An online home-goods brand wants a window cleaning robot for people whose panes are too high, or too far outside, to reach safely. It is the twin-disc kind: two turning cloth discs walk it over the glass, and it sprays water to both sides. It works on framed glass, indoors and out, in damp and grit.

It sells at a middle price, 60,000 a year, and travels by parcel. A robot that falls, leaks or arrives dead comes back, so it must survive the post. Owners take the cloths off to wash them, without tools. If the mains fail, the robot must stay on the pane until someone fetches it. The user often stands on the other side of the glass, and the remote must still work.

Given and fixed:
- 24 V, 4 A adapter with a 4 m lead, 5.5 x 2.1 mm barrel plug and M8 x 0.75 locking collar
- 5 mm safety rope, looped double
- infrared remote, 38 kHz

| Target | Limit |
|---|---|
| Length x width x height | 330 x 165 x 85 mm |
| Mass, dry | 1.3 kg |
| Water | 25 ml or more on each side |
| Suction with the inlet shut | 6,500 Pa |
| Grip along vertical glass | twice the filled weight |
| Hold after a mains failure | 20 minutes |
| Power at work | 72 W |
| Supply current at any time | 4 A |
| Jerk on the safety rope | 300 N |
| Pull on the lead | 60 N |
| Hand pressing the top | 100 N |
| Finger on the power key | 50 N |
| Drop in its carton | 0.8 m |
| Safety standard | IEC 60335-1 |

The designer's answer:

## What it takes to stay on the glass

I plan for 1.14 kg dry and 60 g of water: 1.2 kg, or 11.8 N. Twice that is 24 N along the glass. If wet cloth grips with a friction coefficient of 0.55, the discs need 44 N of pressure.

Two sealed circles of about 110 mm have 2 x π/4 x 0.11² = 0.019 m². A working suction of 2,600 Pa gives 49 N, and so 27 N of grip with both discs still. While one disc scrubs, the other holds with half of that. The rated 6,500 Pa is the reserve.

The robot walks by standing on one disc while the body swings about it. With the discs side by side, the whole weight hangs 75 mm from the standing axis: 11.8 x 0.075 = 0.88 N m, and 0.05 for the disc's seal makes 0.93. I estimate scrubbing at 0.95 N m. These two figures size the drive.

While one disc scrubs, the other must grip with 24 N alone, so the working suction must rise to at least 24 / (0.55 x 0.0095) = 4,600 Pa. Scrubbing then takes about 0.95 x 4,600 / 2,600 = 1.7 N m, so a stronger, slower disc drive has to be worked out together with the fan and the 72 W. The standing disc must also take the scrubbing disc's twist, which grows with the suction. Under the same suction and friction it can bear hardly more than that, and the weight comes on top, so more suction alone won't give the grip. Which way the scrubbing disc turns, and how to press it less than the standing one, must be worked out and then tested on glass.

## Discs, suction and height

Pads of 149 mm on axes 150 mm apart make the robot 299 mm long. Pads of 160 mm would also fit the limits, but scrubbing at 4,600 Pa would then take about 1.7 x 160/149 = 1.8 N m, and the drive is too weak already.

| Choice | Taken | Alternative | Why it loses |
|---|---|---|---|
| Where to suck | through both pads | a 110 mm cup between the discs | in 330 mm it leaves discs of 110 mm, and it takes pressure off the discs that must drive |
| Disc drive | flat motor and worm | upright motor and planetary gears | over a 20 mm belly a 47 mm motor leaves 18 mm for reducer, bearings and roof; it also turns back at rest |
| Fans | one, between the discs | one over each disc | shaft and wheel occupy the disc's centre, and a second fan at 2 A uses up the adapter |
| Spray | piezo mesh disc | pump and nozzle | pump and hose would take the tank's room |
| Mains failure | battery holds the fan only | battery also walks the robot home | walking at 4,600 Pa may take the full 72 W, which empties 9.6 Wh in 8 minutes |

One fan means that a leak under one pad weakens both. A pressure sensor on the plenum watches for it and sets the fan's speed.

## A drive that holds by itself

A 24 V motor of the 395 size lies with its axis 36.5 mm above the glass. Its brass worm has one start, module 0.8 and a 9.5 mm pitch diameter. It turns a 65-tooth acetal wheel at 70 rpm. At an estimated 52% efficiency, the motor's rated 30 mN m becomes 0.030 x 65 x 0.52 = 1.0 N m. The current limit allows 1.95 N m briefly.

Scrubbing puts 0.95 / 0.026 = 36.5 N on the teeth at 2,600 Pa, and with this wheel 1.7 / 0.026 = 65 N at 4,600 Pa. A 684 ball bearing at the worm's far end takes that thrust, so the motor's own bearings don't.

The lead angle is 4.8 degrees. Static friction should hold the disc without a brake, but a worm above 50% efficiency is not safely self-locking under vibration, so this needs a test, and a thicker worm with a smaller lead angle if the disc creeps.

The output shaft runs in two sealed 688 bearings, one in the base and one in the plenum cover. At full suction the body presses on the upper one with about π x 0.0425² x 6,500 = 37 N. Both housings are PC-ABS, so heat and damp move the seats alike. Two dowels line them up.

## Air from cloth to vents

Air passes through the cloth, between the disc's vanes, round each gear pocket and along the plenum to the fan. A rubber lip on the base closes the gap above each turning disc, and the vacuum presses it shut.

A 70 mm impeller at 25,000 rpm has a tip speed of 92 m/s. With a pressure coefficient of 0.65 that gives 0.65 x 1.2 x 92² = 6,600 Pa. At 3,000 Pa and an estimated leak of 2 l/s, the fan takes 19 W at 18,400 rpm. That is at most 10 mN m, against 15 rated. At 4,600 Pa the same gaps make it about 19 x (4,600 / 3,000)^1.5 = 36 W and 10 x 4,600 / 3,000 = 15 mN m, so the motor has nothing to spare and its heat needs a test. The motor hangs in the air stream, which cools it. The hood is shut toward board and battery and open toward the vents.

## Water at most angles

The robot hangs at any angle. A cotton wick therefore folds behind the mesh disc, runs along the inner wall to both ends of each tank and comes back along the outer wall. With the discs side by side, a wick along the inner wall alone would lose touch with the lower tank's water while more than half of it is left. The outer run lies 0.3 mm from the wall where that water collects, which leaves 0.3 x 87 x 18 mm, or 0.5 ml. The last water must climb 13 mm and pass through about 65 mm of cord, so a test must show that it still feeds the mesh. Each tank holds about 29 ml. The outlet points outward between the pads.

## Rope, lead and hands

The rope loops round a 4 x 26 mm stainless pin in the base, with 6 mm clear round it. About 15 mm lies between the middles of its supporting walls, so 300 N bends it to 300 x 15/4 / 6.28 = 179 MPa, against 400 for cold-drawn pin. The base is the weaker piece: I estimate first yield at 420 N. Blind sockets and gussets back the pin's ends.

The DC socket is clamped through the shell by its nut. Two posts under the deck meet the plenum cover after 0.3 mm, which keeps a hand's push off the battery.

## Supply and leads

The adapter feeds everything. When it fails, a 14.8 V, 650 mAh pack holds the fan through a step-up converter; discs and spray stop, and the controller sets the fan to 2,600 Pa. No wire crosses a turning joint. The gyro gives the body's angle and motor current tells of a frame, so the discs need no encoders. A second infrared receiver in the belly looks through the pane.

Bought parts are motors, bearings, mesh discs, wicks, elastics, battery, speaker, socket, nut, switch, sensors, connectors, tube, clips, washers, pins and screws.

## Pieces at 60,000 a year

| Pieces | Material | Process and what it asks |
|---|---|---|
| Base, plenum cover | PC-ABS | injection moulded; bearing seats bored and dowel holes reamed in one set-up |
| Shell | ABS | moulded with a slide for each row of vents, painted |
| Fan hood | ABS | moulded, drafted posts |
| Top panel, key, light guides | PC | moulded |
| Tank tubs and lids | PC | moulded, ultrasonically welded |
| Impeller, shroud | PBT-GF30 | moulded, fed evenly about the axis, welded, balanced |
| Fan mount | PA6-GF30 | moulded |
| Vaned discs | acetal | moulded with slides for the snap tongues |
| Worm wheels | acetal | moulded blank, hobbed teeth |
| Pad rings | PP | moulded |
| Pads | fabric | formed, trimmed, sewn |
| Worms | brass | turned |
| Output shafts | stainless 303 | turned, flats milled |
| Motor plates | galvanised steel | stamped |
| Disc seals | NBR | pressed |
| Filler caps, atomiser holders | silicone | pressed |
| Gaskets, battery pad | foam | die-cut |
| Battery guard | PC film | die-cut |
| Boards | FR4 | populated and soldered |

## Building and opening it

Everything stacks into the base from above: dowels, belly receiver, motor units, then shafts with wheel and bearings, which turn as they slide past the worms. Cover, fan, hood, tanks, rope pin, battery and main board follow. The shell is built up separately. Its two leads have enough slack to lift it 70 mm, so they are plugged in last. Eight screws from below close it. Caps, seals, discs and pads go on outside.

For service the filler caps, which overlap the shell, and the pads, which cover the same eight screws, come off first; then the screws free the shell. A pad ring snaps off its disc, and the cloth peels off the ring on its elastic.

## Check against the brief

| Target | Verdict |
|---|---|
| Size | met: 299 x 149 x 75 mm against 330 x 165 x 85 |
| Mass | met by estimate as drawn: 1.14 kg against 1.3, which leaves 0.16 kg for the stronger drive |
| Water | to be tested: each tank holds about 29 ml and the wick reaches 29 - 0.5 = 28.5 ml of it, but it must still feed the mesh from the outer wall |
| 6,500 Pa | to be tested; calculated with little to spare |
| Grip | missed while one disc scrubs: the other alone gives about 13.5 / 11.8 = 1.1 times, and less as the scrubbing and the weight also twist it; with both still 27 / 11.8 = 2.3 times, to be tested, if friction reaches 0.55 |
| Hold | to be tested: the controller sets the fan to 2,600 Pa, which is enough with both discs still; 9.6 Wh / 17 W, less converter loss, is then about 30 minutes, but at 4,600 Pa the fan's 36 W would empty the pack in under 15 |
| Power at work | to be measured at 2,600 Pa, as estimates come only 7% under the limit: discs 1.6, fan 0.8, charger 0.25, spray and electronics 0.15 make 2.8 A x 24 V = 67 W; missed at 4,600 Pa, where the fan's 36 W make it 1.6 + 1.5 + 0.25 + 0.15 = 3.5 A, or 84 W, so the new disc drive may take only 1.1 A |
| 4 A | to be tested, as the limits add up to 4.0 A with nothing spare: discs 1.85, fan 2, spray and electronics 0.15, while the charger pauses; they must first be set lower by their tolerance |
| Rope, lead, hand and key loads | to be tested; a hard push on the key ends in its small switch, so the key needs a stop of its own |
| Damp, grit and leaks | to be tested at every angle: the fan motor hangs bare in air drawn through wet cloth, each filler cap has an air hole, and the boards need a coating that isn't in the model yet |
| Carton drop, IEC 60335-1 | to be tested |
| Cloths off without tools | to be tested: a ring should need about 50 N |
| Remote through the glass | to be tested on coated panes |
| Middle price | not costed |

Two more weak spots stay open. At 2,600 Pa the rated disc torque exceeds scrubbing by only 5%, so a dry or sticky pane will use the short-term reserve; the stronger drive must be sized for such panes too. The pads are 1 mm apart, so fluffed-up pile will brush; the axes must move apart, for which the length limit leaves 31 mm.

After a mains failure the robot holds but cannot walk back, and the user must fetch it. Nobody may lean out for that: it must slide to the pane's edge when drawn by the safety rope from indoors, with about 27 + 12 = 39 N, or more if the cloths grip harder than estimated, and this needs a test.

The model that follows doesn't yet have the higher suction, a way to press the scrubbing disc less, the stronger drive, the lower current limits, the key's stop, the boards' coating or the wider axes, and the wick's feed from the outer wall and drawing the robot in by its rope are untried. All of these hold up its release.

design.py (build123d, millimetres) builds the pieces and their assembly, and ends with product, the parts list, where each made piece names the folder of its shop programs. Its other words: bodies: what moves as one, the first standing still; joins: how the copies of a body hold; joints: a tree, each at 0 in the pose drawn; holds_by: the pair that keeps a setting, or hand, or load; stops: copies that meet at the end of a range; couples: gears, screws, belts and cables; cables: drawn only; order: each copy with the way it comes from, and how far; show: about six seconds of the product at work; stands: false if it is held, hung or bolted down; mounted: what a wall, door or bench holds; yearly: how many are made in a year; spec: the ratings, loads, sizes and flows of such a product; drives: what moves each axis; tools: tool points with their payload. Part 1 of 3:

FILE: design.py
"""Twin-disc window cleaning robot with two side sprayers.

The pane is the plane z = 0. Side A (key end, +y) is drawn; side B (socket end) is A turned half a turn about z.
Remote, adapter, rope and spare pads belong to the kit, not to the robot: the leads end at the DC socket.
"""

from functools import cache
from math import acos, asin, cos, degrees, pi, radians, sin, tan

from build123d import *


WALL = 2.0
DRAFT = 0.7
DISC_Y = 75  # each disc's axis from the middle
SIDES = (Rot(0, 0, 0), Rot(0, 0, 180))

# Skin. An oval is (half width, half length of its straight sides, corner radius).
END_Y = 70
SHELL_R = 67.5
SEAM_Z, BAND_Z, CREASE_Z, RIM_Z = 36, 45, 52, 73.5
RIM_OVAL = (39.7, 56.2, 32.7)
CORNER_ANGLE = 75
CROWN_Z, CROWN_ACROSS, CROWN_ALONG = 75, 210, 1500
PANEL_OVAL = (42.5, 61.3, 28)
PANEL_SEAT = 2.1  # the panel and its adhesive
PANEL_PEGS, PEG_D = ((0, 35), (0, -70)), 1.3
RECESS_X, RECESS_Y, RECESS_Z, RECESS_R = 45.9, 62, 51.5, 10
LEDGE_Z, LEDGE_W = 60.5, 0.8  # the wall steps back under the vents
BLEND = 1  # on the band's edge and round the recesses
VENTS, VENT_PITCH, VENT_W, VENT_H, VENT_Z = 11, 7.6, 2, 4.6, 63.9
DECK_POST, DECK_POST_GAP = (13, 43.5), 0.3  # two posts take a hand's push down to the cover, past the battery
CLIP_X, CLIP_Y, CLIP_Z = -12, 22, 67.2  # two forks in the roof carry the top board's lead over the fan's hood
SOUND_Y, SOUND_PITCH, SOUND_D = 104.5, 3.2, 1.4
SPEAKER_D, SPEAKER_H, SPEAKER_Z = 15, 3.5, 57.5
LIGHT_Y, LIGHT_PITCH, LIGHT_D, LIGHT_PAD_Z, LIGHT_TOP = 86, 10.7, 3, 67.6, 72.4
KEY_Y, KEY_R, KEY_STOP_Z, KEY_TRAVEL = 57, 5, 68, 0.25
KEY_PLAY = 0.3  # over the flange, so that no tolerance holds the switch down
KEY_FLANGE_Z = KEY_STOP_Z - KEY_PLAY
KEY_CORNERS = ((-8.7, -1.7), (8.7, -1.7), (0, 2.6))
RECEIVER_Y = 74
SOCKET_Y, SOCKET_SLOPE, SOCKET_AF, SOCKET_SINK, SOCKET_PANEL, SOCKET_NUT_T = -119.5, 28, 11, 1.4, 1.8, 1.6
SOCKET_Z = CREASE_Z + (END_Y + SHELL_R - (CREASE_Z - BAND_Z) + SOCKET_Y) * tan(radians(SOCKET_SLOPE))
SOCKET_AT = Pos(0, SOCKET_Y, SOCKET_Z) * Rot(SOCKET_SLOPE, 0, 0) * Pos(0, 0, -SOCKET_SINK)
NOTCH_W, NOTCH_Y, NOTCH_BLEND, BRIDGE_Y, BRIDGE_Z = 12, -126, 0.5, -134.3, 43.5
ROPE_PIN_D, ROPE_PIN_L, ROPE_PIN_Y, ROPE_PIN_Z = 4, 26, -130.5, 29  # 6 mm are clear all round it, for a doubled 5 mm rope
ROPE_PIN_PLAY, ROPE_SOCKET, GUSSET_T, GUSSET_Y = 0.2, 1.8, 1.6, -120  # each end of the pin sits in a blind socket, which a gusset ties to the floor
BASE_NOTCH_Y = -122

# Base and plenum
BASE_R, BASE_EDGE_Z, BELLY_Z = 66.6, 26.5, 20
FLOOR_Z = BELLY_Z + WALL
PLENUM_WALL, PLENUM_Z = 1.8, 43.5
COVER_Z = PLENUM_Z + 1  # over the squeezed gasket
COVER_TOP = COVER_Z + WALL
GASKET_T = 1.5
POCKET_R, DUCT_R, THROAT_R = 28.3, 40, 17.2
CHANNEL_X, BAY_X, BAY_Y, PLENUM_Y = -36, 14.7, 6.5, 97
WORM_ROOM_X = (19, 43)
DUCT_START, DUCT_STEP, DUCTS = 150, 35, 4
SEAL_R, SEAL_LIP_R, SEAL_LIP_T, SEAL_SQUEEZE = 40.8, 45.6, 0.7, 0.4  # a greased face lip that the vacuum presses shut: with 3.3 N it drags 0.05 N m
PILOT, CLEAR, BOSS_D = 2.1, 2.9, 5.6  # for 2.6 mm thread-forming screws
COVER_BOSSES = ((-42.5, 24, 0), (-42.5, 47, 0), (-28, 103.5, -90), (30, 103.5, -90), (49.6, 60, 180))  # on side A, with the way to the wall
COVER_SCREWS = [(x, y) for x, y, _ in COVER_BOSSES]
SHELL_BOSSES = ((57, 53, 49), (55, 97, 47.5))  # outside the discs' flanges, with the height that each hole reaches
SHELL_SCREWS = [(way * x, y) for x, y, _ in SHELL_BOSSES for way in (1, -1)]  # on side A
DOWEL_Y, DOWEL_D, DOWEL_L, DOWEL_DEPTH = 108, 3, 10, 6  # their holes are reamed in the set-up that bores the bearing seats
DOWEL_TIGHT, DOWEL_LOOSE, DOWEL_PILOT = 2.98, 3.02, 2.5  # in the base, in the cover, and before reaming
BARB_AT, BARB_TOP = (19, -39), 50.5

# Disc drive: 65 to 1, 70 rpm from 4550 rpm; greased, the 4.8 degree lead runs at 52% and holds by itself at rest.
# Scrubbing puts 36 N on the wheel: 19 MPa at the root if one tooth bore it alone, and two share it nearly all the time.
MODULE, TEETH, WORM_D, PRESSURE_ANGLE, BACKLASH = 0.8, 65, 9.5, 20, 0.08
HELIX = degrees(asin(MODULE / WORM_D))
LEAD = pi * MODULE / cos(radians(HELIX))
WHEEL_D = TEETH * MODULE / cos(radians(HELIX))
WHEEL_W, WHEEL_HUB_D, WHEEL_HUB_Z = 7, 14, (28, 38)
WORM_X, WORM_Z = 30.9, 36.5
MOTOR_Y, MOTOR_D, MOTOR_L, MOTOR_NOSE, MOTOR_HOLES, MOTOR_SHAFT = 48, 27.7, 47, 10, 16, 2.3  # a 395 can motor's face
PLATE_W, PLATE_T, PLATE_HOLE, ARMATURE_D = 28, 1, 2.7, 17
MOTOR_AT = Pos(WORM_X, MOTOR_Y, WORM_Z) * Rot(-90, 0, 0)
WORM_START, WORM_THREAD, WORM_NECK, WORM_JOURNAL, WORM_END = 5, (18, 36), 39, 42, 48  # from the motor's face
WORM_HUB_D, WORM_SHOULDER_D, WORM_BORE, WORM_BORE_L = 7, 5.4, 2.28, 12
SMALL_BEARING = (4, 9, 4, 5.6)  # 684-ZZ: bore, outside, width, inner ring
BIG_BEARING = (8, 16, 5, 10.6)  # 688-2RS, whose seals keep the vacuum
JOURNAL_GRIP = 0.005  # k5
CLIP_GROOVE, CLIP_T = 3.2, 0.6  # DIN 6799
LOWER_BEARING_Z, UPPER_BEARING_Z = 21.5, 38.2
SEAT_D, END_FLOAT = 16.01, 0.3  # H7, bored: the outer rings slide in, and the suction keeps the upper one on its shoulder
SHAFT_Z, SHAFT_COLLAR, WHEEL_FLATS, DISC_FLATS, DISC_FLATS_Z = 10.5, 10, 8.4, 5.5, 20.6

# Disc, ring and pad
PAD_R, PAD_H, CLOTH, HEM_R = 74.5, 18.5, 4, 58  # the pile is drawn as an even layer
RING_BORE_R, RING_RIBS, CLIPS = 51.1, 30, 6
RING_TOP = PAD_H - CLOTH
DISC_R, DISC_Z, FLANGE_R, VANES = 50.25, 5, 56, 12
BEAD_R, BEAD_Z, CLIP_R = 50.9, 8, 50.5
TONGUE_X, TONGUE_T, SLIT = (20, 30.2), 1.1, 1.2  # four snap tongues: the ring goes on with 30 N and off with 50 N
STUD_R, STUD_H = 60, 0.8  # studs that take the cloth round
ELASTIC_D, ELASTIC_R = 2, 58.4  # a loop of 300 mm, stretched to 367 mm as fitted and 445 mm over the ring

# Fan: 70 mm at 25,000 rpm, 92 m/s at the tips, about 6,500 Pa with the inlet shut.
FAN_MOTOR_D, FAN_MOTOR_L, FAN_MOTOR_Z, FAN_MOTOR_HOLES, FAN_SHAFT, FAN_MAGNET_D = 24, 24, 47, 16, 3, 11
MOUNT_R, MOUNT_Z, MOUNT_TOP = 38.5, 51, 53
FAN_SCREW_R, FAN_SCREW_ANGLES, HOOD_LUG = 41.5, (100, 165, 280, 345), 2.5
FAN_SCREWS = [(FAN_SCREW_R * cos(radians(a)), FAN_SCREW_R * sin(radians(a))) for a in FAN_SCREW_ANGLES]
IMPELLER_R, EYE_R, BLADES, SHROUD_Z, BLADE_Z, BLADE_TOP, IMPELLER_T = 35, 15.4, 9, 54, 55.5, 61.5, 1.4  # the shroud's neck runs 0.4 inside the throat
BLADE_TONGUE, SHEAR = (0.9, 0.7), 0.25  # wide and deep, in grooves so much narrower: a shear joint, which centres the shroud and melts in welding
LAND_R, LAND_H = (31, 34), 0.8  # balancing land: milled over 60 degrees it corrects 3.8 g mm
HOOD_Z, HOOD_T, HOOD_POSTS, BAFFLE_ANGLE = 64.7, 1.5, 28, 90  # shut toward board and battery, open toward the vents
FAN_LEAD_ANGLE, FAN_CORE_D, FAN_CORE_PITCH = 290, 1.35, 2.4  # three notches in the mount press the cores into its gasket
FORK_X, FORK_Y, FORK_GAP, FORK_T, FORK_H = -41.1, -6, 2.2, 1.3, 5.5  # holds the battery's lead off the fan's outlet

# Sprayer: 29 ml a side
TANK_X, TANK_Y, TANK_SEAM_Z, TANK_TOP, TANK_WALL = (46, 64), 45, 43.5, 45, 1.3
DIRECTOR = (0.7, 0.45, 30)  # energy director round the tub's rim, which melts into the lid in welding: foot, height and flank angle
WINDOW = ((47.5, 18.7), (64, 34.3))
CAP = ((49.4, 17.6), (65.7, 6.7))
CAP_Z, FILLER_X, FILLER_D = 49, 55.5, 7
NOZZLE_TILT, SUMP_Y, SUMP_Z, SPOUT_D, SPOUT_L = 130, 9, 10, 14, 3
NOZZLE_AT = Pos(53, 0, 16.5) * Rot(0, NOZZLE_TILT, 0)
ATOMISER_D, ATOMISER_T, LIP_SQUEEZE = 13.8, 0.7, 0.15
ATOMISER_Z = SPOUT_L + 0.6  # on the holder's wet lip
HOLDER_FACE = ATOMISER_Z + ATOMISER_T + 1.1
GUARD_X, GUARD_Y, LEAD_NOTCH = (52.1, 62.3), SUMP_Y + 1.7, 1.8  # the lead runs between sump and guard
WATER_WAY, WICK_D = (7, 4.2), 3.4

# Electrics
BATTERY_AT, BATTERY_SIZE, BATTERY_PAD_T = (-3, 71.5), (62, 41, 11), 0.5  # 2.1 mm are free over its guard, 19% for swelling
RAIL_Y = 45.4
MAIN_Y, MAIN_HALF, MAIN_EDGES, MAIN_CORNER, MAIN_Z, MAIN_T = -74, 40, (-35, 28), 15, 51.2, 1.6
MAIN_HOLES = ((-35, 17), (35, 17), (-26, -21), (26, -21))
TOP_Y, TOP_SIZE, TOP_Z, TOP_T = 70, (45, 40), 62.8, 1.2
TOP_HOLES = ((-18.5, -8), (18.5, -8))
BOARD_HOLE = 2.9
SWITCH_H = 2.5
SERIES = {"XH": (2.5, 4.9, 5.75, 7, 9.8), "PH": (2, 3.9, 4.5, 6, 8), "SH": (1, 3, 2.95, 4.25, 6.3)}  # JST: pitch, ends, width, height, mated
MAIN_PLUGS = {  # series, poles, x, y and turn on the board
    "supply": ("XH", 4, 0, -20, 0),  # two poles a side
    "battery": ("XH", 3, -5, 23.5, 0),
    "fan": ("XH", 3, 6.5, 23.5, 0),
    "motor A": ("PH", 2, 36, 7, 90),
    "motor B": ("PH", 2, -36, 7, 90),
    "spray A": ("PH", 2, 36, -3, 90),
    "spray B": ("PH", 2, -36, -3, 90),
    "top": ("PH", 8, -20.5, 23.5, 0),
    "receiver": ("PH", 3, -34.5, 23.5, 0),
}
TOP_PLUGS = {"main": ("SH", 8, -17.5, 4, -90), "speaker": ("SH", 2, 17.5, 4, 90)}
SENSOR_AT, SENSOR_SIZE, SENSOR_PORT_Z = (19, 20.5), (7, 11, 5.5), 3.2
TUBE_D, TUBE_BORE = 4, 2
BELLY_RECEIVER_AT = Pos(-41, 0, FLOOR_Z - 0.8)  # it looks through the pane between the pads, for a remote on the other side
RECEIVER_SIZE, RECEIVER_HEAD, RECEIVER_LENS, RECEIVER_PITCH = (5, 6.95, 2.8), 2.4, 4, 2.54  # a TSOP38238's Minicast case

FOOT = (Align.CENTER, Align.CENTER, Align.MIN)
HEAD = (Align.CENTER, Align.CENTER, Align.MAX)


# ---------------------------------------------------------------- shapes that several pieces use


def drafted(plan, z0, z1, angle=DRAFT):
    """The plan at z0, drawn to z1 and narrowing on the way; a negative angle widens it."""
    way, solids = Vector(0, 0, 1 if z1 > z0 else -1), []
    for face in plan.faces():
        solid = Solid.extrude(Pos(0, 0, z0) * face, way * abs(z1 - z0))
        sides = [f for f in solid.faces() if abs(f.normal_at().Z) < 0.5]
        solids.append(solid.draft(sides, Plane((0, 0, z0), z_dir=way), angle) if angle else solid)
    return Part(solids)


def section(*points):
    """A face in the XZ plane through (x, z) corners."""
    return Face(Wire.make_polygon([(x, 0, z) for x, z in points]))


def turned(*points):
    """A body of revolution about z through (radius, z) corners."""
    return Solid.revolve(section(*points), 360, Axis.Z)


def post(d, z0, z1, angle=DRAFT):
    """A round post of diameter d at z0 that widens toward z1."""
    return turned((0, z0), (d / 2, z0), (d / 2 + abs(z1 - z0) * tan(radians(angle)), z1), (0, z1))


def pilot_hole(z0, z1):
    """The hole for a thread-forming screw, with its lead-in at z0."""
    way, r = (1 if z1 > z0 else -1), PILOT / 2
    return turned((0, z0), (r + 0.35, z0), (r + 0.03, z0 + 0.4 * way), (r + 0.03 - abs(z1 - z0) * tan(radians(0.55)), z1), (0, z1))


def rect(x0, x1, y0, y1, radius=0):
    face = Face(Wire.make_polygon([(x0, y0), (x1, y0), (x1, y1), (x0, y1)]))
    return face.fillet_2d(radius, face.vertices()) if radius else face


def flats(d, across):
    with BuildSketch(Plane.XY) as plan:
        Circle(d / 2)
        Rectangle(across, d + 1, mode=Mode.INTERSECT)
    return plan.sketch


def grown(plan, amount):
    with BuildSketch(Plane.XY) as bigger:
        add(plan)
        offset(amount=amount)
    return bigger.sketch


def both_sides(points):
    return [(way * x, way * y) for way in (1, -1) for x, y in points]


def oval(half_width, straight, corner, inset=0, z=0):
    """Two straight sides, four corner arcs and two flatter end arcs."""
    a, r, turn = half_width - inset, corner - inset, radians(CORNER_ANGLE)
    joint = (a - r + r * cos(turn), straight + r * sin(turn))
    middle = (a - r + r * cos(turn / 2), straight + r * sin(turn / 2))
    tip = straight + r + (a - r) * (1 / cos(turn) - tan(turn))
    edges = []
    for way in (1, -1):
        at = lambda x, y: (way * x, way * y, z)
        edges += [
            Edge.make_line(at(a, -straight), at(a, straight)),
            Edge.make_three_point_arc(at(a, straight), at(*middle), at(*joint)),
            Edge.make_three_point_arc(at(*joint), at(0, tip), at(-joint[0], joint[1])),
            Edge.make_three_point_arc(at(-joint[0], joint[1]), at(-middle[0], middle[1]), at(-a, straight)),
        ]
    return Face(Wire(edges))


def stadium(r, z=0):
    return oval(r, END_Y, r, z=z)


@cache
def crown(depth=0):
    """All that lies under the panel's doubly curved face, or so far below it."""
    half, sections = 72, []
    sag = CROWN_ACROSS - (CROWN_ACROSS**2 - half**2) ** 0.5
    for y in (-150, 0, 150):
        top = CROWN_Z - depth - y * y / (2 * CROWN_ALONG)
        corners = [(half, y, top - sag), (half, y, 10), (-half, y, 10), (-half, y, top - sag)]
        arc = Edge.make_three_point_arc(corners[3], (0, y, top), corners[0])
        sections.append(Wire([arc, *Wire.make_polygon(corners, close=False).edges()]))
    return Solid.make_loft(sections)


@cache
def skin(depth=0):
    """The shell's outer body, or the body so far inside it: band, 45 degree bevel and sloping ends."""
    band, inward, down = 0.9 * depth, 0.575 * depth, 0.85 * depth
    with BuildPart() as part:
        loft([
            stadium(SHELL_R + 0.2 - band, SEAM_Z - depth / 2),
            stadium(SHELL_R - band, BAND_Z + band - inward - down),
            stadium(SHELL_R - (CREASE_Z - BAND_Z) - inward, CREASE_Z - down),
            oval(*RIM_OVAL, inward, RIM_Z - down),
        ], ruled=True)
        add(crown(PANEL_SEAT + depth if depth else 0.15), mode=Mode.INTERSECT)
        if not depth:
            fillet(part.edges().filter_by_position(Axis.Z, BAND_Z - 0.1, BAND_Z + 0.1), BLEND)
        add([side * recess(depth) for side in SIDES], mode=Mode.SUBTRACT)
        if not depth:
            fillet([rim for side in SIDES for rim in recess_rim(part.part, side)], BLEND)
        add([side * vent_wall(depth) for side in SIDES], mode=Mode.SUBTRACT)
    return part.part


def recess_rim(body, side):
    """The edges where a recess meets the skin."""
    cutter = (side * recess()).shell()
    inside = [face for face in body.faces() if cutter.distance_to(face.position_at(0.5, 0.5)) < 0.01]
    edges = [edge for face in inside for edge in face.edges()]
    return [edge for edge in edges if edges.count(edge) == 1]


def vent_wall(depth=0):
    """What the recess gains above its ledge."""
    y = RECESS_Y - 1.5 + depth
    return drafted(rect(RECESS_X - LEDGE_W - depth, 95, -y, y, RECESS_R + depth), LEDGE_Z - depth, 90, -1.5)


@cache
def recess(depth=0):
    with BuildPart() as part:
        add(drafted(rect(RECESS_X - depth, 95, -RECESS_Y - depth, RECESS_Y + depth), RECESS_Z - depth, 90, -1.5))
        fillet(part.edges().filter_by(lambda e: e.center().Z < 89 and e.center().X < 90), RECESS_R + depth)
    return part.part


def key_plan(grow=0):
    with BuildSketch(Plane.XY) as plan:
        with Locations((0, KEY_Y)):
            Polygon(*KEY_CORNERS, align=None)
        offset(amount=KEY_R + grow)
    return plan.sketch


def trapezoid_plan(corners, radius, grow):
    with BuildSketch(Plane.XY) as plan:
        Polygon(*[(x, -y) for x, y in corners], *corners[::-1], align=None)
        fillet(plan.vertices(), radius)
        offset(amount=grow)
    return plan.sketch


def notch_plan(grow=0, end=NOTCH_Y):
    """The rope notch, open toward the socket end."""
    with BuildSketch(Plane.XY) as plan:
        with Locations((0, end - 20)):
            SlotOverall(40 + 2 * grow, NOTCH_W + 2 * grow, rotation=90)
    return plan.sketch


def vent_cutter(x0=RECESS_X - LEDGE_W - WALL - 0.8, x1=RECESS_X + 1):
    with BuildPart() as part:
        with BuildSketch(Plane.YZ.offset(x0)):
            with Locations((0, VENT_Z)), GridLocations(VENT_PITCH, 0, VENTS, 1):
                RectangleRounded(VENT_W, VENT_H, 0.5)
        extrude(amount=x1 - x0)
    return part.part


def socket_cutter():
    """The hexagonal seat, which opens uphill so that it leaves the mould, and the hole for the M8 panel socket."""
    half, rise = SOCKET_AF / 2 + 0.2, 3
    corner = half / cos(radians(30))
    with BuildPart() as part:
        for z, uphill in ((0, 0), (rise, rise * tan(radians(SOCKET_SLOPE + 2)))):
            with BuildSketch(Plane.XY.offset(z)):
                Polygon((0, -corner), (half, -corner / 2), (half, corner / 2 + uphill), (0, corner + uphill), (-half, corner / 2 + uphill), (-half, -corner / 2), align=None)
        loft(ruled=True)
        Cylinder(4.1, SOCKET_PANEL + 0.2, align=HEAD)
    return SOCKET_AT * part.part


@cache
def vacuum_plan():
    """The plenum: a duct round each gear pocket, and a channel from each to the fan's throat."""
    with BuildSketch(Plane.XY) as half:
        with Locations((0, DISC_Y)):
            Circle(DUCT_R)
        add(rect(CHANNEL_X, BAY_X, BAY_Y, DISC_Y))
        add(rect(-50, BAY_X, BAY_Y, PLENUM_Y), mode=Mode.INTERSECT)
        with Locations((0, DISC_Y)):
            Circle(POCKET_R + PLENUM_WALL, mode=Mode.SUBTRACT)
    with BuildSketch(Plane.XY) as plan:
        add([side * half.sketch for side in SIDES])
        Rectangle(2 * BAY_X, 2 * THROAT_R)
    return plan.sketch


def gear_room_plan(front=MOTOR_Y - 2):
    with BuildSketch(Plane.XY) as plan:
        with Locations((0, DISC_Y)):
            Circle(POCKET_R)
        add(rect(*WORM_ROOM_X, front, PLENUM_Y))
    return plan.sketch


@cache
def plenum_plan():
    """The outside of the walls round plenum and gear rooms."""
    with BuildSketch(Plane.XY) as half:
        with Locations((0, DISC_Y)):
            Circle(DUCT_R + PLENUM_WALL)
        add(rect(CHANNEL_X - PLENUM_WALL, BAY_X + PLENUM_WALL, BAY_Y - PLENUM_WALL, DISC_Y))
        add(rect(-50, BAY_X + PLENUM_WALL, -50, PLENUM_Y + PLENUM_WALL), mode=Mode.INTERSECT)
        add(rect(0, WORM_ROOM_X[1] + PLENUM_WALL, MOTOR_Y + PLATE_T + 0.3, PLENUM_Y + PLENUM_WALL))
        with Locations((0, DISC_Y)):
            Circle(POCKET_R + PLENUM_WALL)
    with BuildSketch(Plane.XY) as plan:
        add([side * half.sketch for side in SIDES])
        Rectangle(2 * (BAY_X + PLENUM_WALL), 2 * THROAT_R)
    return plan.sketch


def along_y(profile, y0, y1):
    return Solid.extrude(Pos(0, y0, 0) * profile, (0, y1 - y0, 0))


def worm_seat(r, y0, y1):
    """A U-shaped seat on the worm's axis, open upward."""
    with BuildPart() as part:
        with BuildSketch(Plane.XZ.offset(-y0)):
            with Locations((WORM_X, WORM_Z)):
                Circle(r)
                Polygon((-r, 0), (r, 0), (r + 0.2, 12), (-r - 0.2, 12), align=None)
        extrude(amount=y0 - y1)
    return part.part


# ---------------------------------------------------------------- housing


def make_shell():
    with BuildPart() as room:
        add(skin(WALL))
        for x, y, top in SHELL_BOSSES:
            with Locations(*both_sides([(x, y), (-x, y)])):
                add(post(BOSS_D, SEAM_Z, 60), mode=Mode.SUBTRACT)
                add(pilot_hole(SEAM_Z, top))
        with Locations(*[(x, TOP_Y + y) for x, y in TOP_HOLES]):
            add(post(BOSS_D, TOP_Z + TOP_T, CROWN_Z), mode=Mode.SUBTRACT)
            add(pilot_hole(TOP_Z + TOP_T, TOP_Z + 7))
        with Locations((0, 38), (0, -38)):  # ribs that hold the tanks down
            for side in SIDES:
                add(side * drafted(rect(50, 60, -0.6, 0.6), TANK_TOP + 0.1, RECESS_Z, -DRAFT), mode=Mode.SUBTRACT)
        with Locations((0, DECK_POST[1])), GridLocations(2 * DECK_POST[0], 0, 2, 1):
            add(post(3, COVER_TOP + DECK_POST_GAP, CROWN_Z, 0.55), mode=Mode.SUBTRACT)
        with Locations((CLIP_X, 0)), GridLocations(FORK_GAP + FORK_T, 2 * CLIP_Y, 2, 2):
            add(drafted(rect(-FORK_T / 2, FORK_T / 2, -2, 2), CLIP_Z, CROWN_Z, -DRAFT), mode=Mode.SUBTRACT)
        with Locations((0, SOUND_Y)):  # speaker cup
            r, mouth = SPEAKER_D / 2 + 0.1, SPEAKER_Z - SPEAKER_H
            add(turned((r + 0.3, mouth), (r + 1.5, mouth), (r + 1.8, CROWN_Z), (r - 1.3, CROWN_Z), (r - 1, SPEAKER_Z), (r, SPEAKER_Z), (r, mouth + 0.5)), mode=Mode.SUBTRACT)
        add(drafted(key_plan(2.2), KEY_STOP_Z, CROWN_Z, -DRAFT), mode=Mode.SUBTRACT)
        with Locations((0, LIGHT_Y)), GridLocations(LIGHT_PITCH, 0, 3, 1):
            add(post(6, LIGHT_PAD_Z, CROWN_Z), mode=Mode.SUBTRACT)
        add(drafted(notch_plan(1.6), SEAM_Z, CROWN_Z, -DRAFT), mode=Mode.SUBTRACT)
        add(SOCKET_AT * turned((0, -SOCKET_PANEL), (6.5, -SOCKET_PANEL), (12, 3), (0, 3)), mode=Mode.SUBTRACT)
    with BuildPart() as tunnel:
        add(drafted(notch_plan(), SEAM_Z - 1, CROWN_Z, -DRAFT))
        add(drafted(rect(-10, 10, -170, BRIDGE_Y), SEAM_Z - 2, BRIDGE_Z), mode=Mode.SUBTRACT)
        tip = -END_Y - SHELL_R
        add(Rot(0, 0, 90) * along_y(section((tip - 0.3, BAND_Z - 4.5), (tip + 2.1, BAND_Z + 2), (tip - 3, BAND_Z + 2)), -20, 20))
    with BuildPart() as shell:
        add(skin())
        add(tunnel.part, mode=Mode.SUBTRACT)
        fillet([edge for edge in shell.edges(Select.NEW) if edge.bounding_box().min.Z > BAND_Z + 1], NOTCH_BLEND)
        add(room.part, mode=Mode.SUBTRACT)
        add(drafted(oval(*PANEL_OVAL, -0.15), 60, 80, 0) - crown(PANEL_SEAT), mode=Mode.SUBTRACT)
        with Locations((0, ROPE_PIN_Y)), GridLocations(NOTCH_W + 1.9, 0, 2, 1):  # fingers that keep the rope pin down in its slots
            add(drafted(rect(-0.6, 0.6, -1.9, 1.9), ROPE_PIN_Z + ROPE_PIN_D / 2 + 0.1, SEAM_Z + 1, -0.55))
        for side in SIDES:
            add(side * drafted(trapezoid_plan(WINDOW, 2.2, 0.05), TANK_TOP + 0.2, 58, 0), mode=Mode.SUBTRACT)
            add(side * vent_cutter(), mode=Mode.SUBTRACT)
        add(socket_cutter(), mode=Mode.SUBTRACT)
        add(drafted(key_plan(0.3), KEY_STOP_Z - 1, CROWN_Z, 0), mode=Mode.SUBTRACT)
        with BuildSketch(Plane.XY.offset(SPEAKER_Z + 1)):
            with Locations(Location((0, SOUND_Y), 45)), GridLocations(SOUND_PITCH, SOUND_PITCH, 3, 3):
                Circle(SOUND_D / 2)
            with Locations((0, LIGHT_Y)), GridLocations(LIGHT_PITCH, 0, 3, 1):
                Circle(LIGHT_D / 2 + 0.1)
            with Locations(*PANEL_PEGS):
                Circle(PEG_D / 2 + 0.15)
            with Locations((0, RECEIVER_Y)):  # the infrared receiver looks through the tinted panel
                Circle(4)
        extrude(amount=20, mode=Mode.SUBTRACT)
    return shell.part


def make_top_panel():
    with BuildPart() as panel:
        extrude(oval(*PANEL_OVAL, z=60), amount=20)
        add(crown(), mode=Mode.INTERSECT)
        add(crown(PANEL_SEAT - 0.1), mode=Mode.SUBTRACT)
        for x, y in PANEL_PEGS:
            face = CROWN_Z - y * y / (2 * CROWN_ALONG)
            add(Pos(x, y) * post(PEG_D, face - 4, face - 1))
        with BuildSketch(Plane.XY.offset(60)):
            add(key_plan(0.4))
            with Locations((0, LIGHT_Y)), GridLocations(LIGHT_PITCH, 0, 3, 1):
                Circle(LIGHT_D / 2 + 0.1)
        extrude(amount=20, mode=Mode.SUBTRACT)
    return panel.part


def make_power_key():
    flange_z = KEY_FLANGE_Z - 1.2
    with BuildPart() as key:
        add(drafted(key_plan(), KEY_FLANGE_Z, CROWN_Z + 1))
        add(crown(), mode=Mode.INTERSECT)
        add(drafted(key_plan(1.3), KEY_FLANGE_Z, flange_z))
        add(drafted(key_plan(-1.4), flange_z, CROWN_Z) & crown(1.6), mode=Mode.SUBTRACT)
        with Locations((0, KEY_Y)):  # stem on the switch
            add(post(2.8, TOP_Z + TOP_T + SWITCH_H, CROWN_Z - 2))
    return key.part


def make_light_guide():
    foot, top, r = LIGHT_PAD_Z - 0.15 - TOP_Z - TOP_T, LIGHT_TOP - TOP_Z - TOP_T, LIGHT_D / 2
    with BuildPart() as guide:  # the hollow foot stands over its LED
        revolve(section((1.75, 0), (2.75, 0), (2.7, foot), (r, foot), (r - 0.05, top - 0.3), (r - 0.3, top), (0, top), (0, 1.8), (1.7, 1.8)), Axis.Z)
    return guide.part


@cache
def hull(depth=0):
    """The base's outer body, or the body so far inside it."""
    with BuildPart() as part:
        side = 1.1 * depth
        add(drafted(stadium(BASE_R - side), SEAM_Z, BELLY_Z + depth))
        chamfer(part.edges().group_by(Axis.Z)[0], BASE_EDGE_Z - BELLY_Z - 0.65 * depth)
    return part.part


def rope_pin_slot():
    with BuildPart() as part:
        with BuildSketch(Plane.YZ):
            with Locations((ROPE_PIN_Y, ROPE_PIN_Z)):
                Circle(ROPE_PIN_D / 2 + 0.05)
                Polygon((-2.05, 0), (2.05, 0), (2.25, 12), (-2.25, 12), align=None)
        extrude(amount=ROPE_PIN_L / 2 + ROPE_PIN_PLAY, both=True)
    return part.part


def rope_socket_plan():
    """The block round each end of the rope pin, with the gusset that runs past that end."""
    end = ROPE_PIN_L / 2 + ROPE_PIN_PLAY
    with BuildSketch(Plane.XY) as plan:
        add(rect(end - ROPE_SOCKET, end, -END_Y - BASE_R, ROPE_PIN_Y + ROPE_PIN_D))
        add(rect(end, end + GUSSET_T, -END_Y - BASE_R, GUSSET_Y))
        mirror(about=Plane.YZ)
    return plan.sketch


def seat_core():
    """The hollow under the worm bearing's saddle."""
    y = MOTOR_Y + WORM_JOURNAL
    return drafted(rect(WORM_X - 4, WORM_X + 3.6, y + 0.3, y + SMALL_BEARING[2] - 0.3), BELLY_Z - 1, WORM_Z - 6)


def guard_body():
    """The outside of the stirrup under a nozzle."""
    with BuildPart() as part:
        add(drafted(rect(*GUARD_X, -GUARD_Y - WALL, GUARD_Y + WALL), FLOOR_Z + 2, 6.5))
        split(bisect_by=Plane(NOZZLE_AT).offset(HOLDER_FACE + 1.5), keep=Keep.BOTTOM)
    return part.part


def nozzle_guard():
    """It keeps the atomiser's holder on the spout and knocks off it; the mist leaves through its notch."""
    with BuildPart() as room:
        add(drafted(rect(40, 70, -GUARD_Y, GUARD_Y), FLOOR_Z + 2, 5))
        split(bisect_by=Plane(NOZZLE_AT).offset(HOLDER_FACE - 0.1), keep=Keep.BOTTOM)
        add(drafted(rect(GUARD_X[0] + 2.4, 70, -5.5, 5.5), FLOOR_Z + 2, 5))
    return guard_body() - room.part


def receiver_plan(grow=0):
    """The belly receiver's case about its lens; the leads leave toward +y."""
    width, length, _ = RECEIVER_SIZE
    return rect(-width / 2 - grow, width / 2 + grow, -RECEIVER_HEAD - grow, length - RECEIVER_HEAD + grow, 0.3)


def make_base():
    _, outside, width, _ = BIG_BEARING
    seat_y = MOTOR_Y + WORM_JOURNAL
    with BuildPart() as walls:
        add(drafted(plenum_plan(), PLENUM_Z, FLOOR_Z - 1, -0.55))
        add(drafted(vacuum_plan(), PLENUM_Z, FLOOR_Z - 1, 0.55), mode=Mode.SUBTRACT)
        for side in SIDES:
            add(side * drafted(gear_room_plan(), PLENUM_Z, FLOOR_Z - 1, 0.55), mode=Mode.SUBTRACT)
    with BuildPart() as fittings:  # on side A
        with Locations((0, DISC_Y)):
            top = LOWER_BEARING_Z + width
            add(turned((0, FLOOR_Z - 1), (outside / 2 + 2, FLOOR_Z - 1), (outside / 2 + 1.9, top), (0, top)))
        add(drafted(rect(WORM_X - 6.2, WORM_X + 6.2, seat_y - 1.6, PLENUM_Y - 1.3), PLENUM_Z - 3, FLOOR_Z - 1, -0.55))
        add(drafted(rect(WORM_X - 0.7, WORM_X + 0.7, PLENUM_Y - 2, PLENUM_Y + 1), WORM_Z - 4.5, FLOOR_Z - 1, -0.55))
        add(worm_seat(SMALL_BEARING[1] / 2 + 0.02, seat_y - 0.05, seat_y + SMALL_BEARING[2] + 0.05), mode=Mode.SUBTRACT)
        add(worm_seat(3.8, seat_y - 3, PLENUM_Y + 1), mode=Mode.SUBTRACT)
        add(drafted(rect(WORM_X - 10, WORM_X + 10, MOTOR_Y - MOTOR_L + 4, MOTOR_Y - MOTOR_L + 5.5), FLOOR_Z - 1, FLOOR_Z + 4.5))  # cradle
        add(MOTOR_AT * Pos(0, 0, -MOTOR_L) * Solid.make_cylinder(MOTOR_D / 2 + 0.05, 10), mode=Mode.SUBTRACT)
        for way in (-1, 1):  # lips behind the motor plate
            x = WORM_X + way * 12
            add(drafted(rect(x - 2.8, x + 2.8, MOTOR_Y - 1.6, MOTOR_Y - 0.1), FLOOR_Z - 1, FLOOR_Z + 2.5))
        x = WORM_X + PLATE_W / 2 + 0.3
        add(drafted(rect(x, x + 1.4, MOTOR_Y - 1.6, MOTOR_Y + 4), PLENUM_Z - 6, FLOOR_Z - 1, -0.55))
        add(drafted(rect(x - 1.5, x + 1, MOTOR_Y + PLATE_T + 1.2, MOTOR_Y + 3.7), PLENUM_Z - 6.5, FLOOR_Z - 1, -0.55))
        for way in (-1, 1):  # ribs round the tank
            add(drafted(rect(TANK_X[0] - 1.3, TANK_X[0] - 0.1, way * 28 - 10, way * 28 + 10), FLOOR_Z - 1, FLOOR_Z + 5))
            y = way * (TANK_Y + 0.7)
            add(drafted(rect(50, BASE_R - 1.5, y - 0.7, y + 0.7), FLOOR_Z - 1, SEAM_Z - 2))
            add(drafted(rect(*sorted((way * (42.2 + 1.4 * way), way * (BASE_R - 1.5))), DISC_Y - 0.7, DISC_Y + 0.7), FLOOR_Z - 1, FLOOR_Z + 7))
        add(drafted(rect(-0.7, 0.7, DISC_Y + POCKET_R + 0.9, -NOTCH_Y - 3), FLOOR_Z - 1, FLOOR_Z + 7))
        with Locations((0, DOWEL_Y)):
            add(post(BOSS_D + 0.4, COVER_Z, FLOOR_Z - 1, 0.55))
        with Locations(*COVER_SCREWS):
            add(post(BOSS_D, PLENUM_Z, FLOOR_Z - 1, 0.55))
            add(post(BOSS_D - 1.2, COVER_Z, PLENUM_Z))
        with Locations(*[Location((x, y), way) for x, y, way in COVER_BOSSES]):
            add(drafted(rect(2, 5.5, -0.6, 0.6), PLENUM_Z - 1, FLOOR_Z - 1, -0.55))
        with Locations(*SHELL_SCREWS):
            add(post(9, SEAM_Z, FLOOR_Z - 1))
    with BuildPart() as base:
        add(hull())
        add([side * nozzle_guard() for side in SIDES])
        add(hull(WALL), mode=Mode.SUBTRACT)
        with BuildSketch(Plane.XY.offset(SEAM_Z)):  # tongue inside the shell
            add(stadium(SHELL_R - 1.85))
            add(stadium(BASE_R - 1.1 * WALL), mode=Mode.SUBTRACT)
            add(rect(-13, 13, -150, 0), mode=Mode.SUBTRACT)
        extrude(amount=2.5)
        add(walls.part)
        with BuildPart():
            add([side * fittings.part for side in SIDES])
            add(drafted(notch_plan(2.8, BASE_NOTCH_Y), SEAM_Z, FLOOR_Z - 1, -DRAFT))
            add(drafted(rope_socket_plan(), SEAM_Z, FLOOR_Z - 1, -0.55))
            add(hull(0.6) + drafted(stadium(60), SEAM_Z - 1, 50, 0), mode=Mode.INTERSECT)
        add(drafted(notch_plan(0, BASE_NOTCH_Y), SEAM_Z + 1, BELLY_Z - 1, -DRAFT), mode=Mode.SUBTRACT)
        add(rope_pin_slot(), mode=Mode.SUBTRACT)
        with Locations((0, DISC_Y), (0, -DISC_Y)):  # spigot for the seal, seat for the bearing
            add(turned((SEAL_R - 1.3, BELLY_Z + 0.5), (SEAL_R + 0.1, BELLY_Z + 0.5), (SEAL_R + 0.05, BELLY_Z - 1.9), (SEAL_R - 0.3, BELLY_Z - 2.3), (SEAL_R - 1.2, BELLY_Z - 2.3)))
            r, shoulder = SEAT_D / 2, LOWER_BEARING_Z - END_FLOAT
            add(turned((0, 19), (6.8, 19), (6.8, shoulder), (r, shoulder), (r, top - 0.4), (r + 0.4, top), (0, top)), mode=Mode.SUBTRACT)
        with Locations((0, DOWEL_Y), (0, -DOWEL_Y)):
            add(pilot_hole(COVER_Z, FLOOR_Z + 2), mode=Mode.SUBTRACT)
            add(post(DOWEL_PILOT, COVER_Z, COVER_Z - DOWEL_DEPTH - 1, 0), mode=Mode.SUBTRACT)
            add(post(DOWEL_TIGHT, COVER_Z, COVER_Z - DOWEL_DEPTH, 0), mode=Mode.SUBTRACT)
        with Locations(*both_sides(COVER_SCREWS)):
            add(pilot_hole(COVER_Z, FLOOR_Z + 2), mode=Mode.SUBTRACT)
        with Locations(*both_sides(SHELL_SCREWS)):
            add(post(5.8, SEAM_Z - WALL, BELLY_Z - 1), mode=Mode.SUBTRACT)
            add(post(CLEAR, SEAM_Z, SEAM_Z - WALL, 0), mode=Mode.SUBTRACT)
        with BuildSketch(Plane.XY) as openings:  # air ducts, and the way out for nozzle and lead
            with Locations((0, DISC_Y)):
                for k in range(DUCTS):
                    SlotArc(Edge.make_circle(35, start_angle=DUCT_START + k * DUCT_STEP + 8, end_angle=DUCT_START + (k + 1) * DUCT_STEP - 8), 7.6)
            add(rect(TANK_X[0] - 0.3, 62.6, -GUARD_Y, GUARD_Y, 1.5))
            add(rect(42, 50, -GUARD_Y, -6, 1.5))
        for side in SIDES:
            add(side * drafted(openings.sketch, BELLY_Z - 0.5, SEAM_Z - 4, 0), mode=Mode.SUBTRACT)
            add(side * seat_core(), mode=Mode.SUBTRACT)
        with Locations(BELLY_RECEIVER_AT):  # pocket for the receiver, and the hole for its lens
            add(drafted(receiver_plan(0.1), 0, 1, -5), mode=Mode.SUBTRACT)
            add(post(RECEIVER_LENS + 0.3, 0, -WALL, 10), mode=Mode.SUBTRACT)
    return base.part


@cache
def cover_plan():
    with BuildSketch(Plane.XY) as plan:
        add(grown(plenum_plan(), 1.4))
        Circle(THROAT_R + 3.2)
        with Locations(*FAN_SCREWS, (0, DOWEL_Y), (0, -DOWEL_Y)):
            Circle(3.6)
        for side in SIDES:
            with Locations(*[side * Location((x, y), way) for x, y, way in COVER_BOSSES]):
                add(rect(-3, 6, -3.5, 3.5, 2))
    return plan.sketch


def make_plenum_cover():
    _, outside, width, _ = BIG_BEARING
    seat_top, seat_y = UPPER_BEARING_Z + width, MOTOR_Y + WORM_JOURNAL
    length, breadth, _ = BATTERY_SIZE
    board_posts = [(x, MAIN_Y + y) for x, y in MAIN_HOLES]
    with BuildPart() as cover:
        add(drafted(cover_plan(), COVER_TOP, COVER_Z))
        for side in SIDES:
            add(side * Pos(0, 0, COVER_Z - 1) * Solid.extrude(rect(BAY_X + 4.6, 50, 3 - BAY_Y, MOTOR_Y + 0.2), (0, 0, 4)), mode=Mode.SUBTRACT)
            add(side * drafted(rect(WORM_X - 9, WORM_X + 9, MOTOR_Y + 0.3, MOTOR_Y + 2), COVER_Z, PLENUM_Z))  # holds the motor plate
            add(side * drafted(rect(WORM_X - 0.9, WORM_X + 0.9, seat_y + 0.3, seat_y + 3.7), COVER_Z, WORM_Z + SMALL_BEARING[1] / 2))
        with Locations((0, DISC_Y), (0, -DISC_Y)):
            r = SEAT_D / 2
            add(turned((6.8, COVER_Z), (6.8, seat_top), (r, seat_top), (r, UPPER_BEARING_Z + 0.4), (r + 0.4, UPPER_BEARING_Z), (r + 1.8, UPPER_BEARING_Z), (r + 1.9, COVER_Z)))
            r = POCKET_R - 0.4  # a stiffening ring, loose in the gear pocket: the dowels locate the cover
            add(turned((r - 1.4, COVER_Z), (r - 1.3, PLENUM_Z - 1.8), (r - 0.4, PLENUM_Z - 1.8), (r, PLENUM_Z - 1), (r, COVER_Z)))
            with PolarLocations(0, 8, 22.5):  # ribs: the suction bears on this bearing with 37 N
                add(drafted(rect(outside / 2 + 1, r - 0.7, -0.6, 0.6), COVER_Z, PLENUM_Z - 1.7))
        with BuildSketch(Plane.XY) as pocket:
            with Locations(BATTERY_AT):
                RectangleRounded(length + 3.2, breadth + 3.2, 2)
                RectangleRounded(length + 0.6, breadth + 0.6, 0.7, mode=Mode.SUBTRACT)
        add(drafted(pocket.sketch, COVER_TOP, COVER_TOP + 5))
        for side in SIDES:  # rails that keep the gasket squeezed between the screws
            add(side * drafted(rect(BAY_X + 0.6, BAY_X + 1.9, 15.5, RAIL_Y + 1), COVER_TOP, MOUNT_Z - 0.5))
            add(side * drafted(rect(CHANNEL_X - 2, BAY_X + 1.9, RAIL_Y + 0.1, RAIL_Y + 1.2), COVER_TOP, MOUNT_Z - 0.5))
        with Locations(*FAN_SCREWS):
            add(post(BOSS_D, MOUNT_Z, COVER_TOP))
        with Locations(*FAN_SCREWS[::2]):  # blind over the plenum
            add(post(4.4, COVER_Z - 1.6, COVER_Z))
        with Locations(*FAN_SCREWS):
            add(pilot_hole(MOUNT_Z, COVER_Z - 0.1), mode=Mode.SUBTRACT)
        with Locations(*board_posts):
            add(post(BOSS_D, MAIN_Z, COVER_TOP))
            add(pilot_hole(MAIN_Z, COVER_Z + 0.8), mode=Mode.SUBTRACT)
        with Locations(BARB_AT):
            add(turned((0, COVER_TOP), (1.4, COVER_TOP), (1.3, BARB_TOP), (0, BARB_TOP)))
            add(post(1, BARB_TOP, COVER_Z, 0), mode=Mode.SUBTRACT)
        with BuildSketch(Plane.XY.offset(COVER_Z)):
            Circle(THROAT_R)
            Rectangle(2 * BAY_X, 2 * THROAT_R + 2, mode=Mode.INTERSECT)
            with Locations(*both_sides(COVER_SCREWS)):
                Circle(CLEAR / 2)
            with GridLocations(0, 2 * DOWEL_Y, 1, 2):
                Circle(DOWEL_LOOSE / 2)
        extrude(amount=WALL, mode=Mode.SUBTRACT)
    return cover.part


def make_plenum_gasket():
    with BuildPart() as gasket:
        with BuildSketch(Plane.XY):
            add(grown(vacuum_plan(), PLENUM_WALL - 0.1))
            add(grown(vacuum_plan(), -1.5), mode=Mode.SUBTRACT)
        extrude(amount=GASKET_T)
    return gasket.part


def flat_ring(r0, r1, thickness):
    with BuildPart() as ring:
        with BuildSketch(Plane.XY):
            Circle(r1)
            Circle(r0, mode=Mode.SUBTRACT)
        extrude(amount=thickness)
    return ring.part


def make_fan_gasket():
    return flat_ring(THROAT_R, THROAT_R + 3.2, GASKET_T)


SEAL_TIP_Z = RING_TOP + WALL - SEAL_SQUEEZE


def make_disc_seal():
    root, heel, tip = SEAL_R + 2, BELLY_Z - 2, SEAL_TIP_Z
    with BuildPart() as seal:
        revolve(section((SEAL_R, BELLY_Z), (root, BELLY_Z), (root, heel + 0.6), (SEAL_LIP_R, tip + SEAL_LIP_T), (SEAL_LIP_R, tip), (SEAL_LIP_R - 0.5, tip), (root - 0.7, heel), (SEAL_R, heel)), Axis.Z)
    return seal.part


def make_battery_pad():
    with BuildPart() as pad:
        with BuildSketch(Plane.XY):
            RectangleRounded(BATTERY_SIZE[0] - 1, BATTERY_SIZE[1] - 1, 3)
        extrude(amount=BATTERY_PAD_T)
    return pad.part


def make_battery_guard():  # between the cells and the top board's screws
    with BuildPart() as guard:
        with BuildSketch(Plane.XY):
            RectangleRounded(BATTERY_SIZE[0] + 2, BATTERY_SIZE[1], 3)
        extrude(amount=0.5)
    return guard.part


# ---------------------------------------------------------------- disc drive


def make_motor_plate():
    with BuildPart() as plate:
        with BuildSketch(Plane.XY):
            add(rect(-PLATE_W / 2, PLATE_W / 2, WORM_Z - PLENUM_Z, WORM_Z - FLOOR_Z, 1))
            Circle(MOTOR_NOSE / 2 + 0.05, mode=Mode.SUBTRACT)
            with GridLocations(MOTOR_HOLES, 0, 2, 1):
                Circle(PLATE_HOLE / 2, mode=Mode.SUBTRACT)
        extrude(amount=PLATE_T)
    return plate.part


WORM_TIP_R, WORM_ROOT_R = WORM_D / 2 + MODULE, WORM_D / 2 - 1.25 * MODULE
WORM_GROOVE = LEAD / 2 - 2.5 * MODULE * tan(radians(PRESSURE_ANGLE))  # its width at the root
WORM_CHAMFER = 1.2


def make_worm():
    hub, journal, (start, end) = WORM_HUB_D / 2, (SMALL_BEARING[0] + JOURNAL_GRIP) / 2, WORM_THREAD
    groove = WORM_JOURNAL + SMALL_BEARING[2]
    mesh = DISC_Y - MOTOR_Y  # a tooth faces the wheel here
    first = mesh - 5 * LEAD
    flare = WORM_GROOVE / 2 + (WORM_TIP_R + 0.1 - WORM_ROOT_R) * tan(radians(PRESSURE_ANGLE))
    gap = section((WORM_ROOT_R, first - WORM_GROOVE / 2), (WORM_TIP_R + 0.1, first - flare), (WORM_TIP_R + 0.1, first + flare), (WORM_ROOT_R, first + WORM_GROOVE / 2))
    turn = Solid.sweep(gap, Wire([Edge.make_helix(LEAD, LEAD, WORM_D / 2, (0, 0, first))]), is_frenet=True)
    with BuildPart() as worm:
        revolve(section(
            (WORM_BORE / 2 + 0.3, WORM_START), (hub - 0.3, WORM_START), (hub, WORM_START + 0.3), (hub, start),
            (WORM_TIP_R - WORM_CHAMFER, start), (WORM_TIP_R, start + WORM_CHAMFER), (WORM_TIP_R, end - WORM_CHAMFER), (WORM_TIP_R - WORM_CHAMFER, end),
            (hub, end), (hub, WORM_NECK), (WORM_SHOULDER_D / 2, WORM_NECK + hub - WORM_SHOULDER_D / 2), (WORM_SHOULDER_D / 2, WORM_JOURNAL),
            (journal, WORM_JOURNAL), (journal, groove), (CLIP_GROOVE / 2, groove), (CLIP_GROOVE / 2, groove + CLIP_T + 0.05),
            (journal, groove + CLIP_T + 0.05), (journal, WORM_END - 0.3), (journal - 0.3, WORM_END), (0, WORM_END),
            (0, WORM_START + WORM_BORE_L + 1.3), (WORM_BORE / 2, WORM_START + WORM_BORE_L + 0.6), (WORM_BORE / 2, WORM_START + 0.3)), Axis.Z)
        for k in range(10):
            add(Pos(0, 0, k * LEAD) * turn, mode=Mode.SUBTRACT, clean=False)
    return worm.part


def wheel_blank():
    tip, z0, z1, (hub0, hub1) = WHEEL_D / 2 + MODULE, WORM_Z - WHEEL_W / 2, WORM_Z + WHEEL_W / 2, WHEEL_HUB_Z
    hub, rim, web0, web1 = WHEEL_HUB_D / 2, tip - 3.6, WORM_Z - 1.6, WORM_Z + 0.6
    with BuildPart() as blank:
        revolve(section((0, hub0), (hub - 0.1, hub0), (hub, web0), (rim, web0), (rim + 0.1, z0), (tip, z0), (tip, z1), (rim + 0.1, z1), (rim, web1), (hub, web1), (hub, hub1), (0, hub1)), Axis.Z)
        add(drafted(flats(SHAFT_COLLAR - 0.08, WHEEL_FLATS - 0.08), hub0, hub1, 0), mode=Mode.SUBTRACT)
        add(drafted(flats(SHAFT_COLLAR + 0.7, WHEEL_FLATS + 0.7), hub0, hub0 + 0.4, 45), mode=Mode.SUBTRACT)
    return blank.part


def make_worm_wheel():
    r, tip, root = WHEEL_D / 2, WHEEL_D / 2 + MODULE + 0.1, WHEEL_D / 2 - 1.25 * MODULE
    base_r = r * cos(radians(PRESSURE_ANGLE))
    involute = lambda at: tan(acos(base_r / at)) - acos(base_r / at)
    half = lambda at: pi / (2 * TEETH) + BACKLASH / (2 * r) + involute(at) - involute(r)  # of a gap, in radians

    def gap(z):
        twist = (z - WORM_Z) * tan(radians(HELIX)) / r
        left, right = ([(at * cos(twist + way * half(at)), at * sin(twist + way * half(at)), z) for at in (root, r, tip)] for way in (1, -1))
        return Wire([Edge.make_three_point_arc(*right), Edge.make_line(right[2], left[2]), Edge.make_three_point_arc(*left[::-1]), Edge.make_line(left[0], right[0])])

    with BuildPart() as wheel:
        add(wheel_blank())
        with PolarLocations(0, TEETH):
            add(Solid.make_loft([gap(WORM_Z + way * (WHEEL_W / 2 + 0.1)) for way in (-1, 1)], ruled=True), mode=Mode.SUBTRACT)
    return wheel.part


SHAFT_TOP = UPPER_BEARING_Z + BIG_BEARING[2]
SHAFT_SHOULDER = LOWER_BEARING_Z + BIG_BEARING[2]
SHAFT_THREAD = 7

def make_output_shaft():
    r, collar = (BIG_BEARING[0] + JOURNAL_GRIP) / 2, SHAFT_COLLAR / 2
    with BuildPart() as shaft:
        revolve(section(
            (1.5, SHAFT_Z), (r - 0.4, SHAFT_Z), (r, SHAFT_Z + 0.4), (r, SHAFT_SHOULDER), (collar, SHAFT_SHOULDER), (collar, UPPER_BEARING_Z - 0.3),
            (collar - 0.3, UPPER_BEARING_Z), (r, UPPER_BEARING_Z), (r, SHAFT_TOP - 0.4), (r - 0.4, SHAFT_TOP), (0, SHAFT_TOP),
            (0, SHAFT_Z + SHAFT_THREAD + 3), (1.25, SHAFT_Z + SHAFT_THREAD + 2.25), (1.25, SHAFT_Z + SHAFT_THREAD), (1.5, SHAFT_Z + SHAFT_THREAD)), Axis.Z)
        for across, z0, z1 in ((DISC_FLATS, SHAFT_Z, DISC_FLATS_Z), (WHEEL_FLATS, WHEEL_HUB_Z[0], UPPER_BEARING_Z)):
            with Locations((0, 0, z0)), GridLocations(across + 2, 0, 2, 1):
                Box(2, SHAFT_COLLAR, z1 - z0, align=FOOT, mode=Mode.SUBTRACT)
    return shaft.part


def make_vaned_disc():
    top, hub, hub_top = RING_TOP + WALL, 6.3, DISC_FLATS_Z - 0.2
    (x0, x1), back = TONGUE_X, DISC_R - TONGUE_T
    tongue = turned((back, DISC_Z), (DISC_R - 0.3, DISC_Z), (BEAD_R, BEAD_Z - 1.2), (BEAD_R, BEAD_Z - 0.6), (DISC_R, BEAD_Z + 0.2), (DISC_R + 0.08, RING_TOP), (back - 0.12, RING_TOP))
    with BuildPart() as disc:
        revolve(section(
            (DISC_R - 1.8, DISC_Z), (DISC_R - 0.5, DISC_Z), (DISC_R - 0.03, DISC_Z + 0.8), (DISC_R + 0.08, RING_TOP),
            (FLANGE_R, RING_TOP), (FLANGE_R, top), (DUCT_R - 1, top), (DUCT_R - 1, RING_TOP), (DISC_R - 1.95, RING_TOP)), Axis.Z)
        for side in SIDES:
            for way in (-1, 1):
                strip = lambda grow: rect(*sorted((way * (x0 - grow), way * (x1 + grow))), 30, 60)
                add(side * drafted(strip(SLIT), RING_TOP, DISC_Z - 1, -DRAFT), mode=Mode.SUBTRACT)
                add(side * (drafted(strip(0), RING_TOP, DISC_Z - 1) & tongue))
        revolve(section((0, DISC_Z), (hub - 0.12, DISC_Z), (hub, RING_TOP), (hub - 0.06, hub_top), (0, hub_top)), Axis.Z)
        revolve(section((25.1, DISC_Z), (26.3, DISC_Z), (26.4, RING_TOP), (25, RING_TOP)), Axis.Z)
        with PolarLocations(0, VANES, 15):
            add(drafted(rect(hub - 1, DISC_R - 1, -0.8, 0.8), RING_TOP, DISC_Z))
        with PolarLocations(0, 2):  # keys that turn the ring
            add(drafted(rect(DISC_R - 1, RING_BORE_R + 0.8, -1.8, 1.8), RING_TOP, DISC_Z))
        add(drafted(flats(BIG_BEARING[0] + 0.1, DISC_FLATS + 0.1), SHAFT_Z, hub_top, 0), mode=Mode.SUBTRACT)
        add(drafted(flats(BIG_BEARING[0] + 0.9, DISC_FLATS + 0.9), hub_top, hub_top - 0.4, 45), mode=Mode.SUBTRACT)
        add(post(8, SHAFT_Z - WALL, DISC_Z), mode=Mode.SUBTRACT)
        add(post(3.4, SHAFT_Z, DISC_Z, 0), mode=Mode.SUBTRACT)
    return disc.part


def pad_section(inset, inner_r):
    """Half the pad's section, so far inside the pile, from inner_r out to the rolled rim."""
    r = PAD_H / 2 - inset
    with BuildSketch(Plane.XZ) as profile:
        with Locations((PAD_R - PAD_H / 2, PAD_H / 2)):
            Circle(r)
        add(rect(inner_r, PAD_R - PAD_H / 2, inset, PAD_H - inset))
    return profile.sketch


def make_pad_ring():
    rim = PAD_R - CLOTH - 1.8
    with BuildPart() as trough:
        with BuildSketch(Plane.XZ):
            with BuildLine():
                Polyline((rim, PAD_H / 2), (PAD_R, PAD_H / 2), (PAD_R, PAD_H), (RING_BORE_R + 2, PAD_H), (RING_BORE_R + 2.2, CLOTH + 1.8), (PAD_R - PAD_H / 2, CLOTH + 1.8))
                RadiusArc((PAD_R - PAD_H / 2, CLOTH + 1.8), (rim, PAD_H / 2), PAD_R - PAD_H / 2 - rim)
            make_face()
        revolve(axis=Axis.Z)
        with PolarLocations(0, RING_RIBS, 180 / RING_RIBS):
            add(drafted(rect(RING_BORE_R, PAD_R + 1, -0.65, 0.65), CLOTH, PAD_H + 1), mode=Mode.SUBTRACT)
    with BuildPart() as ring:
        revolve(pad_section(CLOTH, RING_BORE_R - 1), Axis.Z)
        add(trough.part, mode=Mode.SUBTRACT)
        add(turned((0, CLOTH), (RING_BORE_R + 0.06, CLOTH), (RING_BORE_R, BEAD_Z), (RING_BORE_R + 0.08, RING_TOP), (0, RING_TOP)), mode=Mode.SUBTRACT)
        clip = Solid.revolve(section((CLIP_R, BEAD_Z), (RING_BORE_R + 0.5, BEAD_Z), (RING_BORE_R + 0.5, BEAD_Z + 4.5), (CLIP_R + 0.04, BEAD_Z + 2)), 4, Axis.Z)
        for start in (2.6, -6.6):  # a clip on each side of each keyway
            with PolarLocations(0, CLIPS, start):
                add(clip)
        with PolarLocations(0, CLIPS):
            add(drafted(rect(DISC_R, RING_BORE_R + 0.9, -1.9, 1.9), CLOTH, RING_TOP, -DRAFT), mode=Mode.SUBTRACT)
        with PolarLocations(STUD_R, RING_RIBS):
            add(post(0.5, CLOTH - STUD_H, CLOTH, 30))
    return ring.part


def pad_last():
    """The room inside the pad, which opens through the elastic hem."""
    r = CLOTH + 0.8
    with BuildPart() as last:
        revolve(pad_section(CLOTH, 0), Axis.Z)
        add(post(2 * (HEM_R + r), RING_TOP, RING_TOP + r, 0))
        with Locations((0, 0, RING_TOP + r)):
            Torus(HEM_R + r, r, mode=Mode.SUBTRACT)
    return last.part


def make_pad():  # a bonnet of cut cloth, gathered on its elastic; the gathers are drawn smooth
    with BuildPart() as pad:
        revolve(pad_section(0, 0), Axis.Z)
        add(pad_last(), mode=Mode.SUBTRACT)
    return pad.part


# ---------------------------------------------------------------- fan


MOTOR_DECK_TOP = FAN_MOTOR_Z + 1.5
NECK_Z = MOUNT_TOP - 1.2
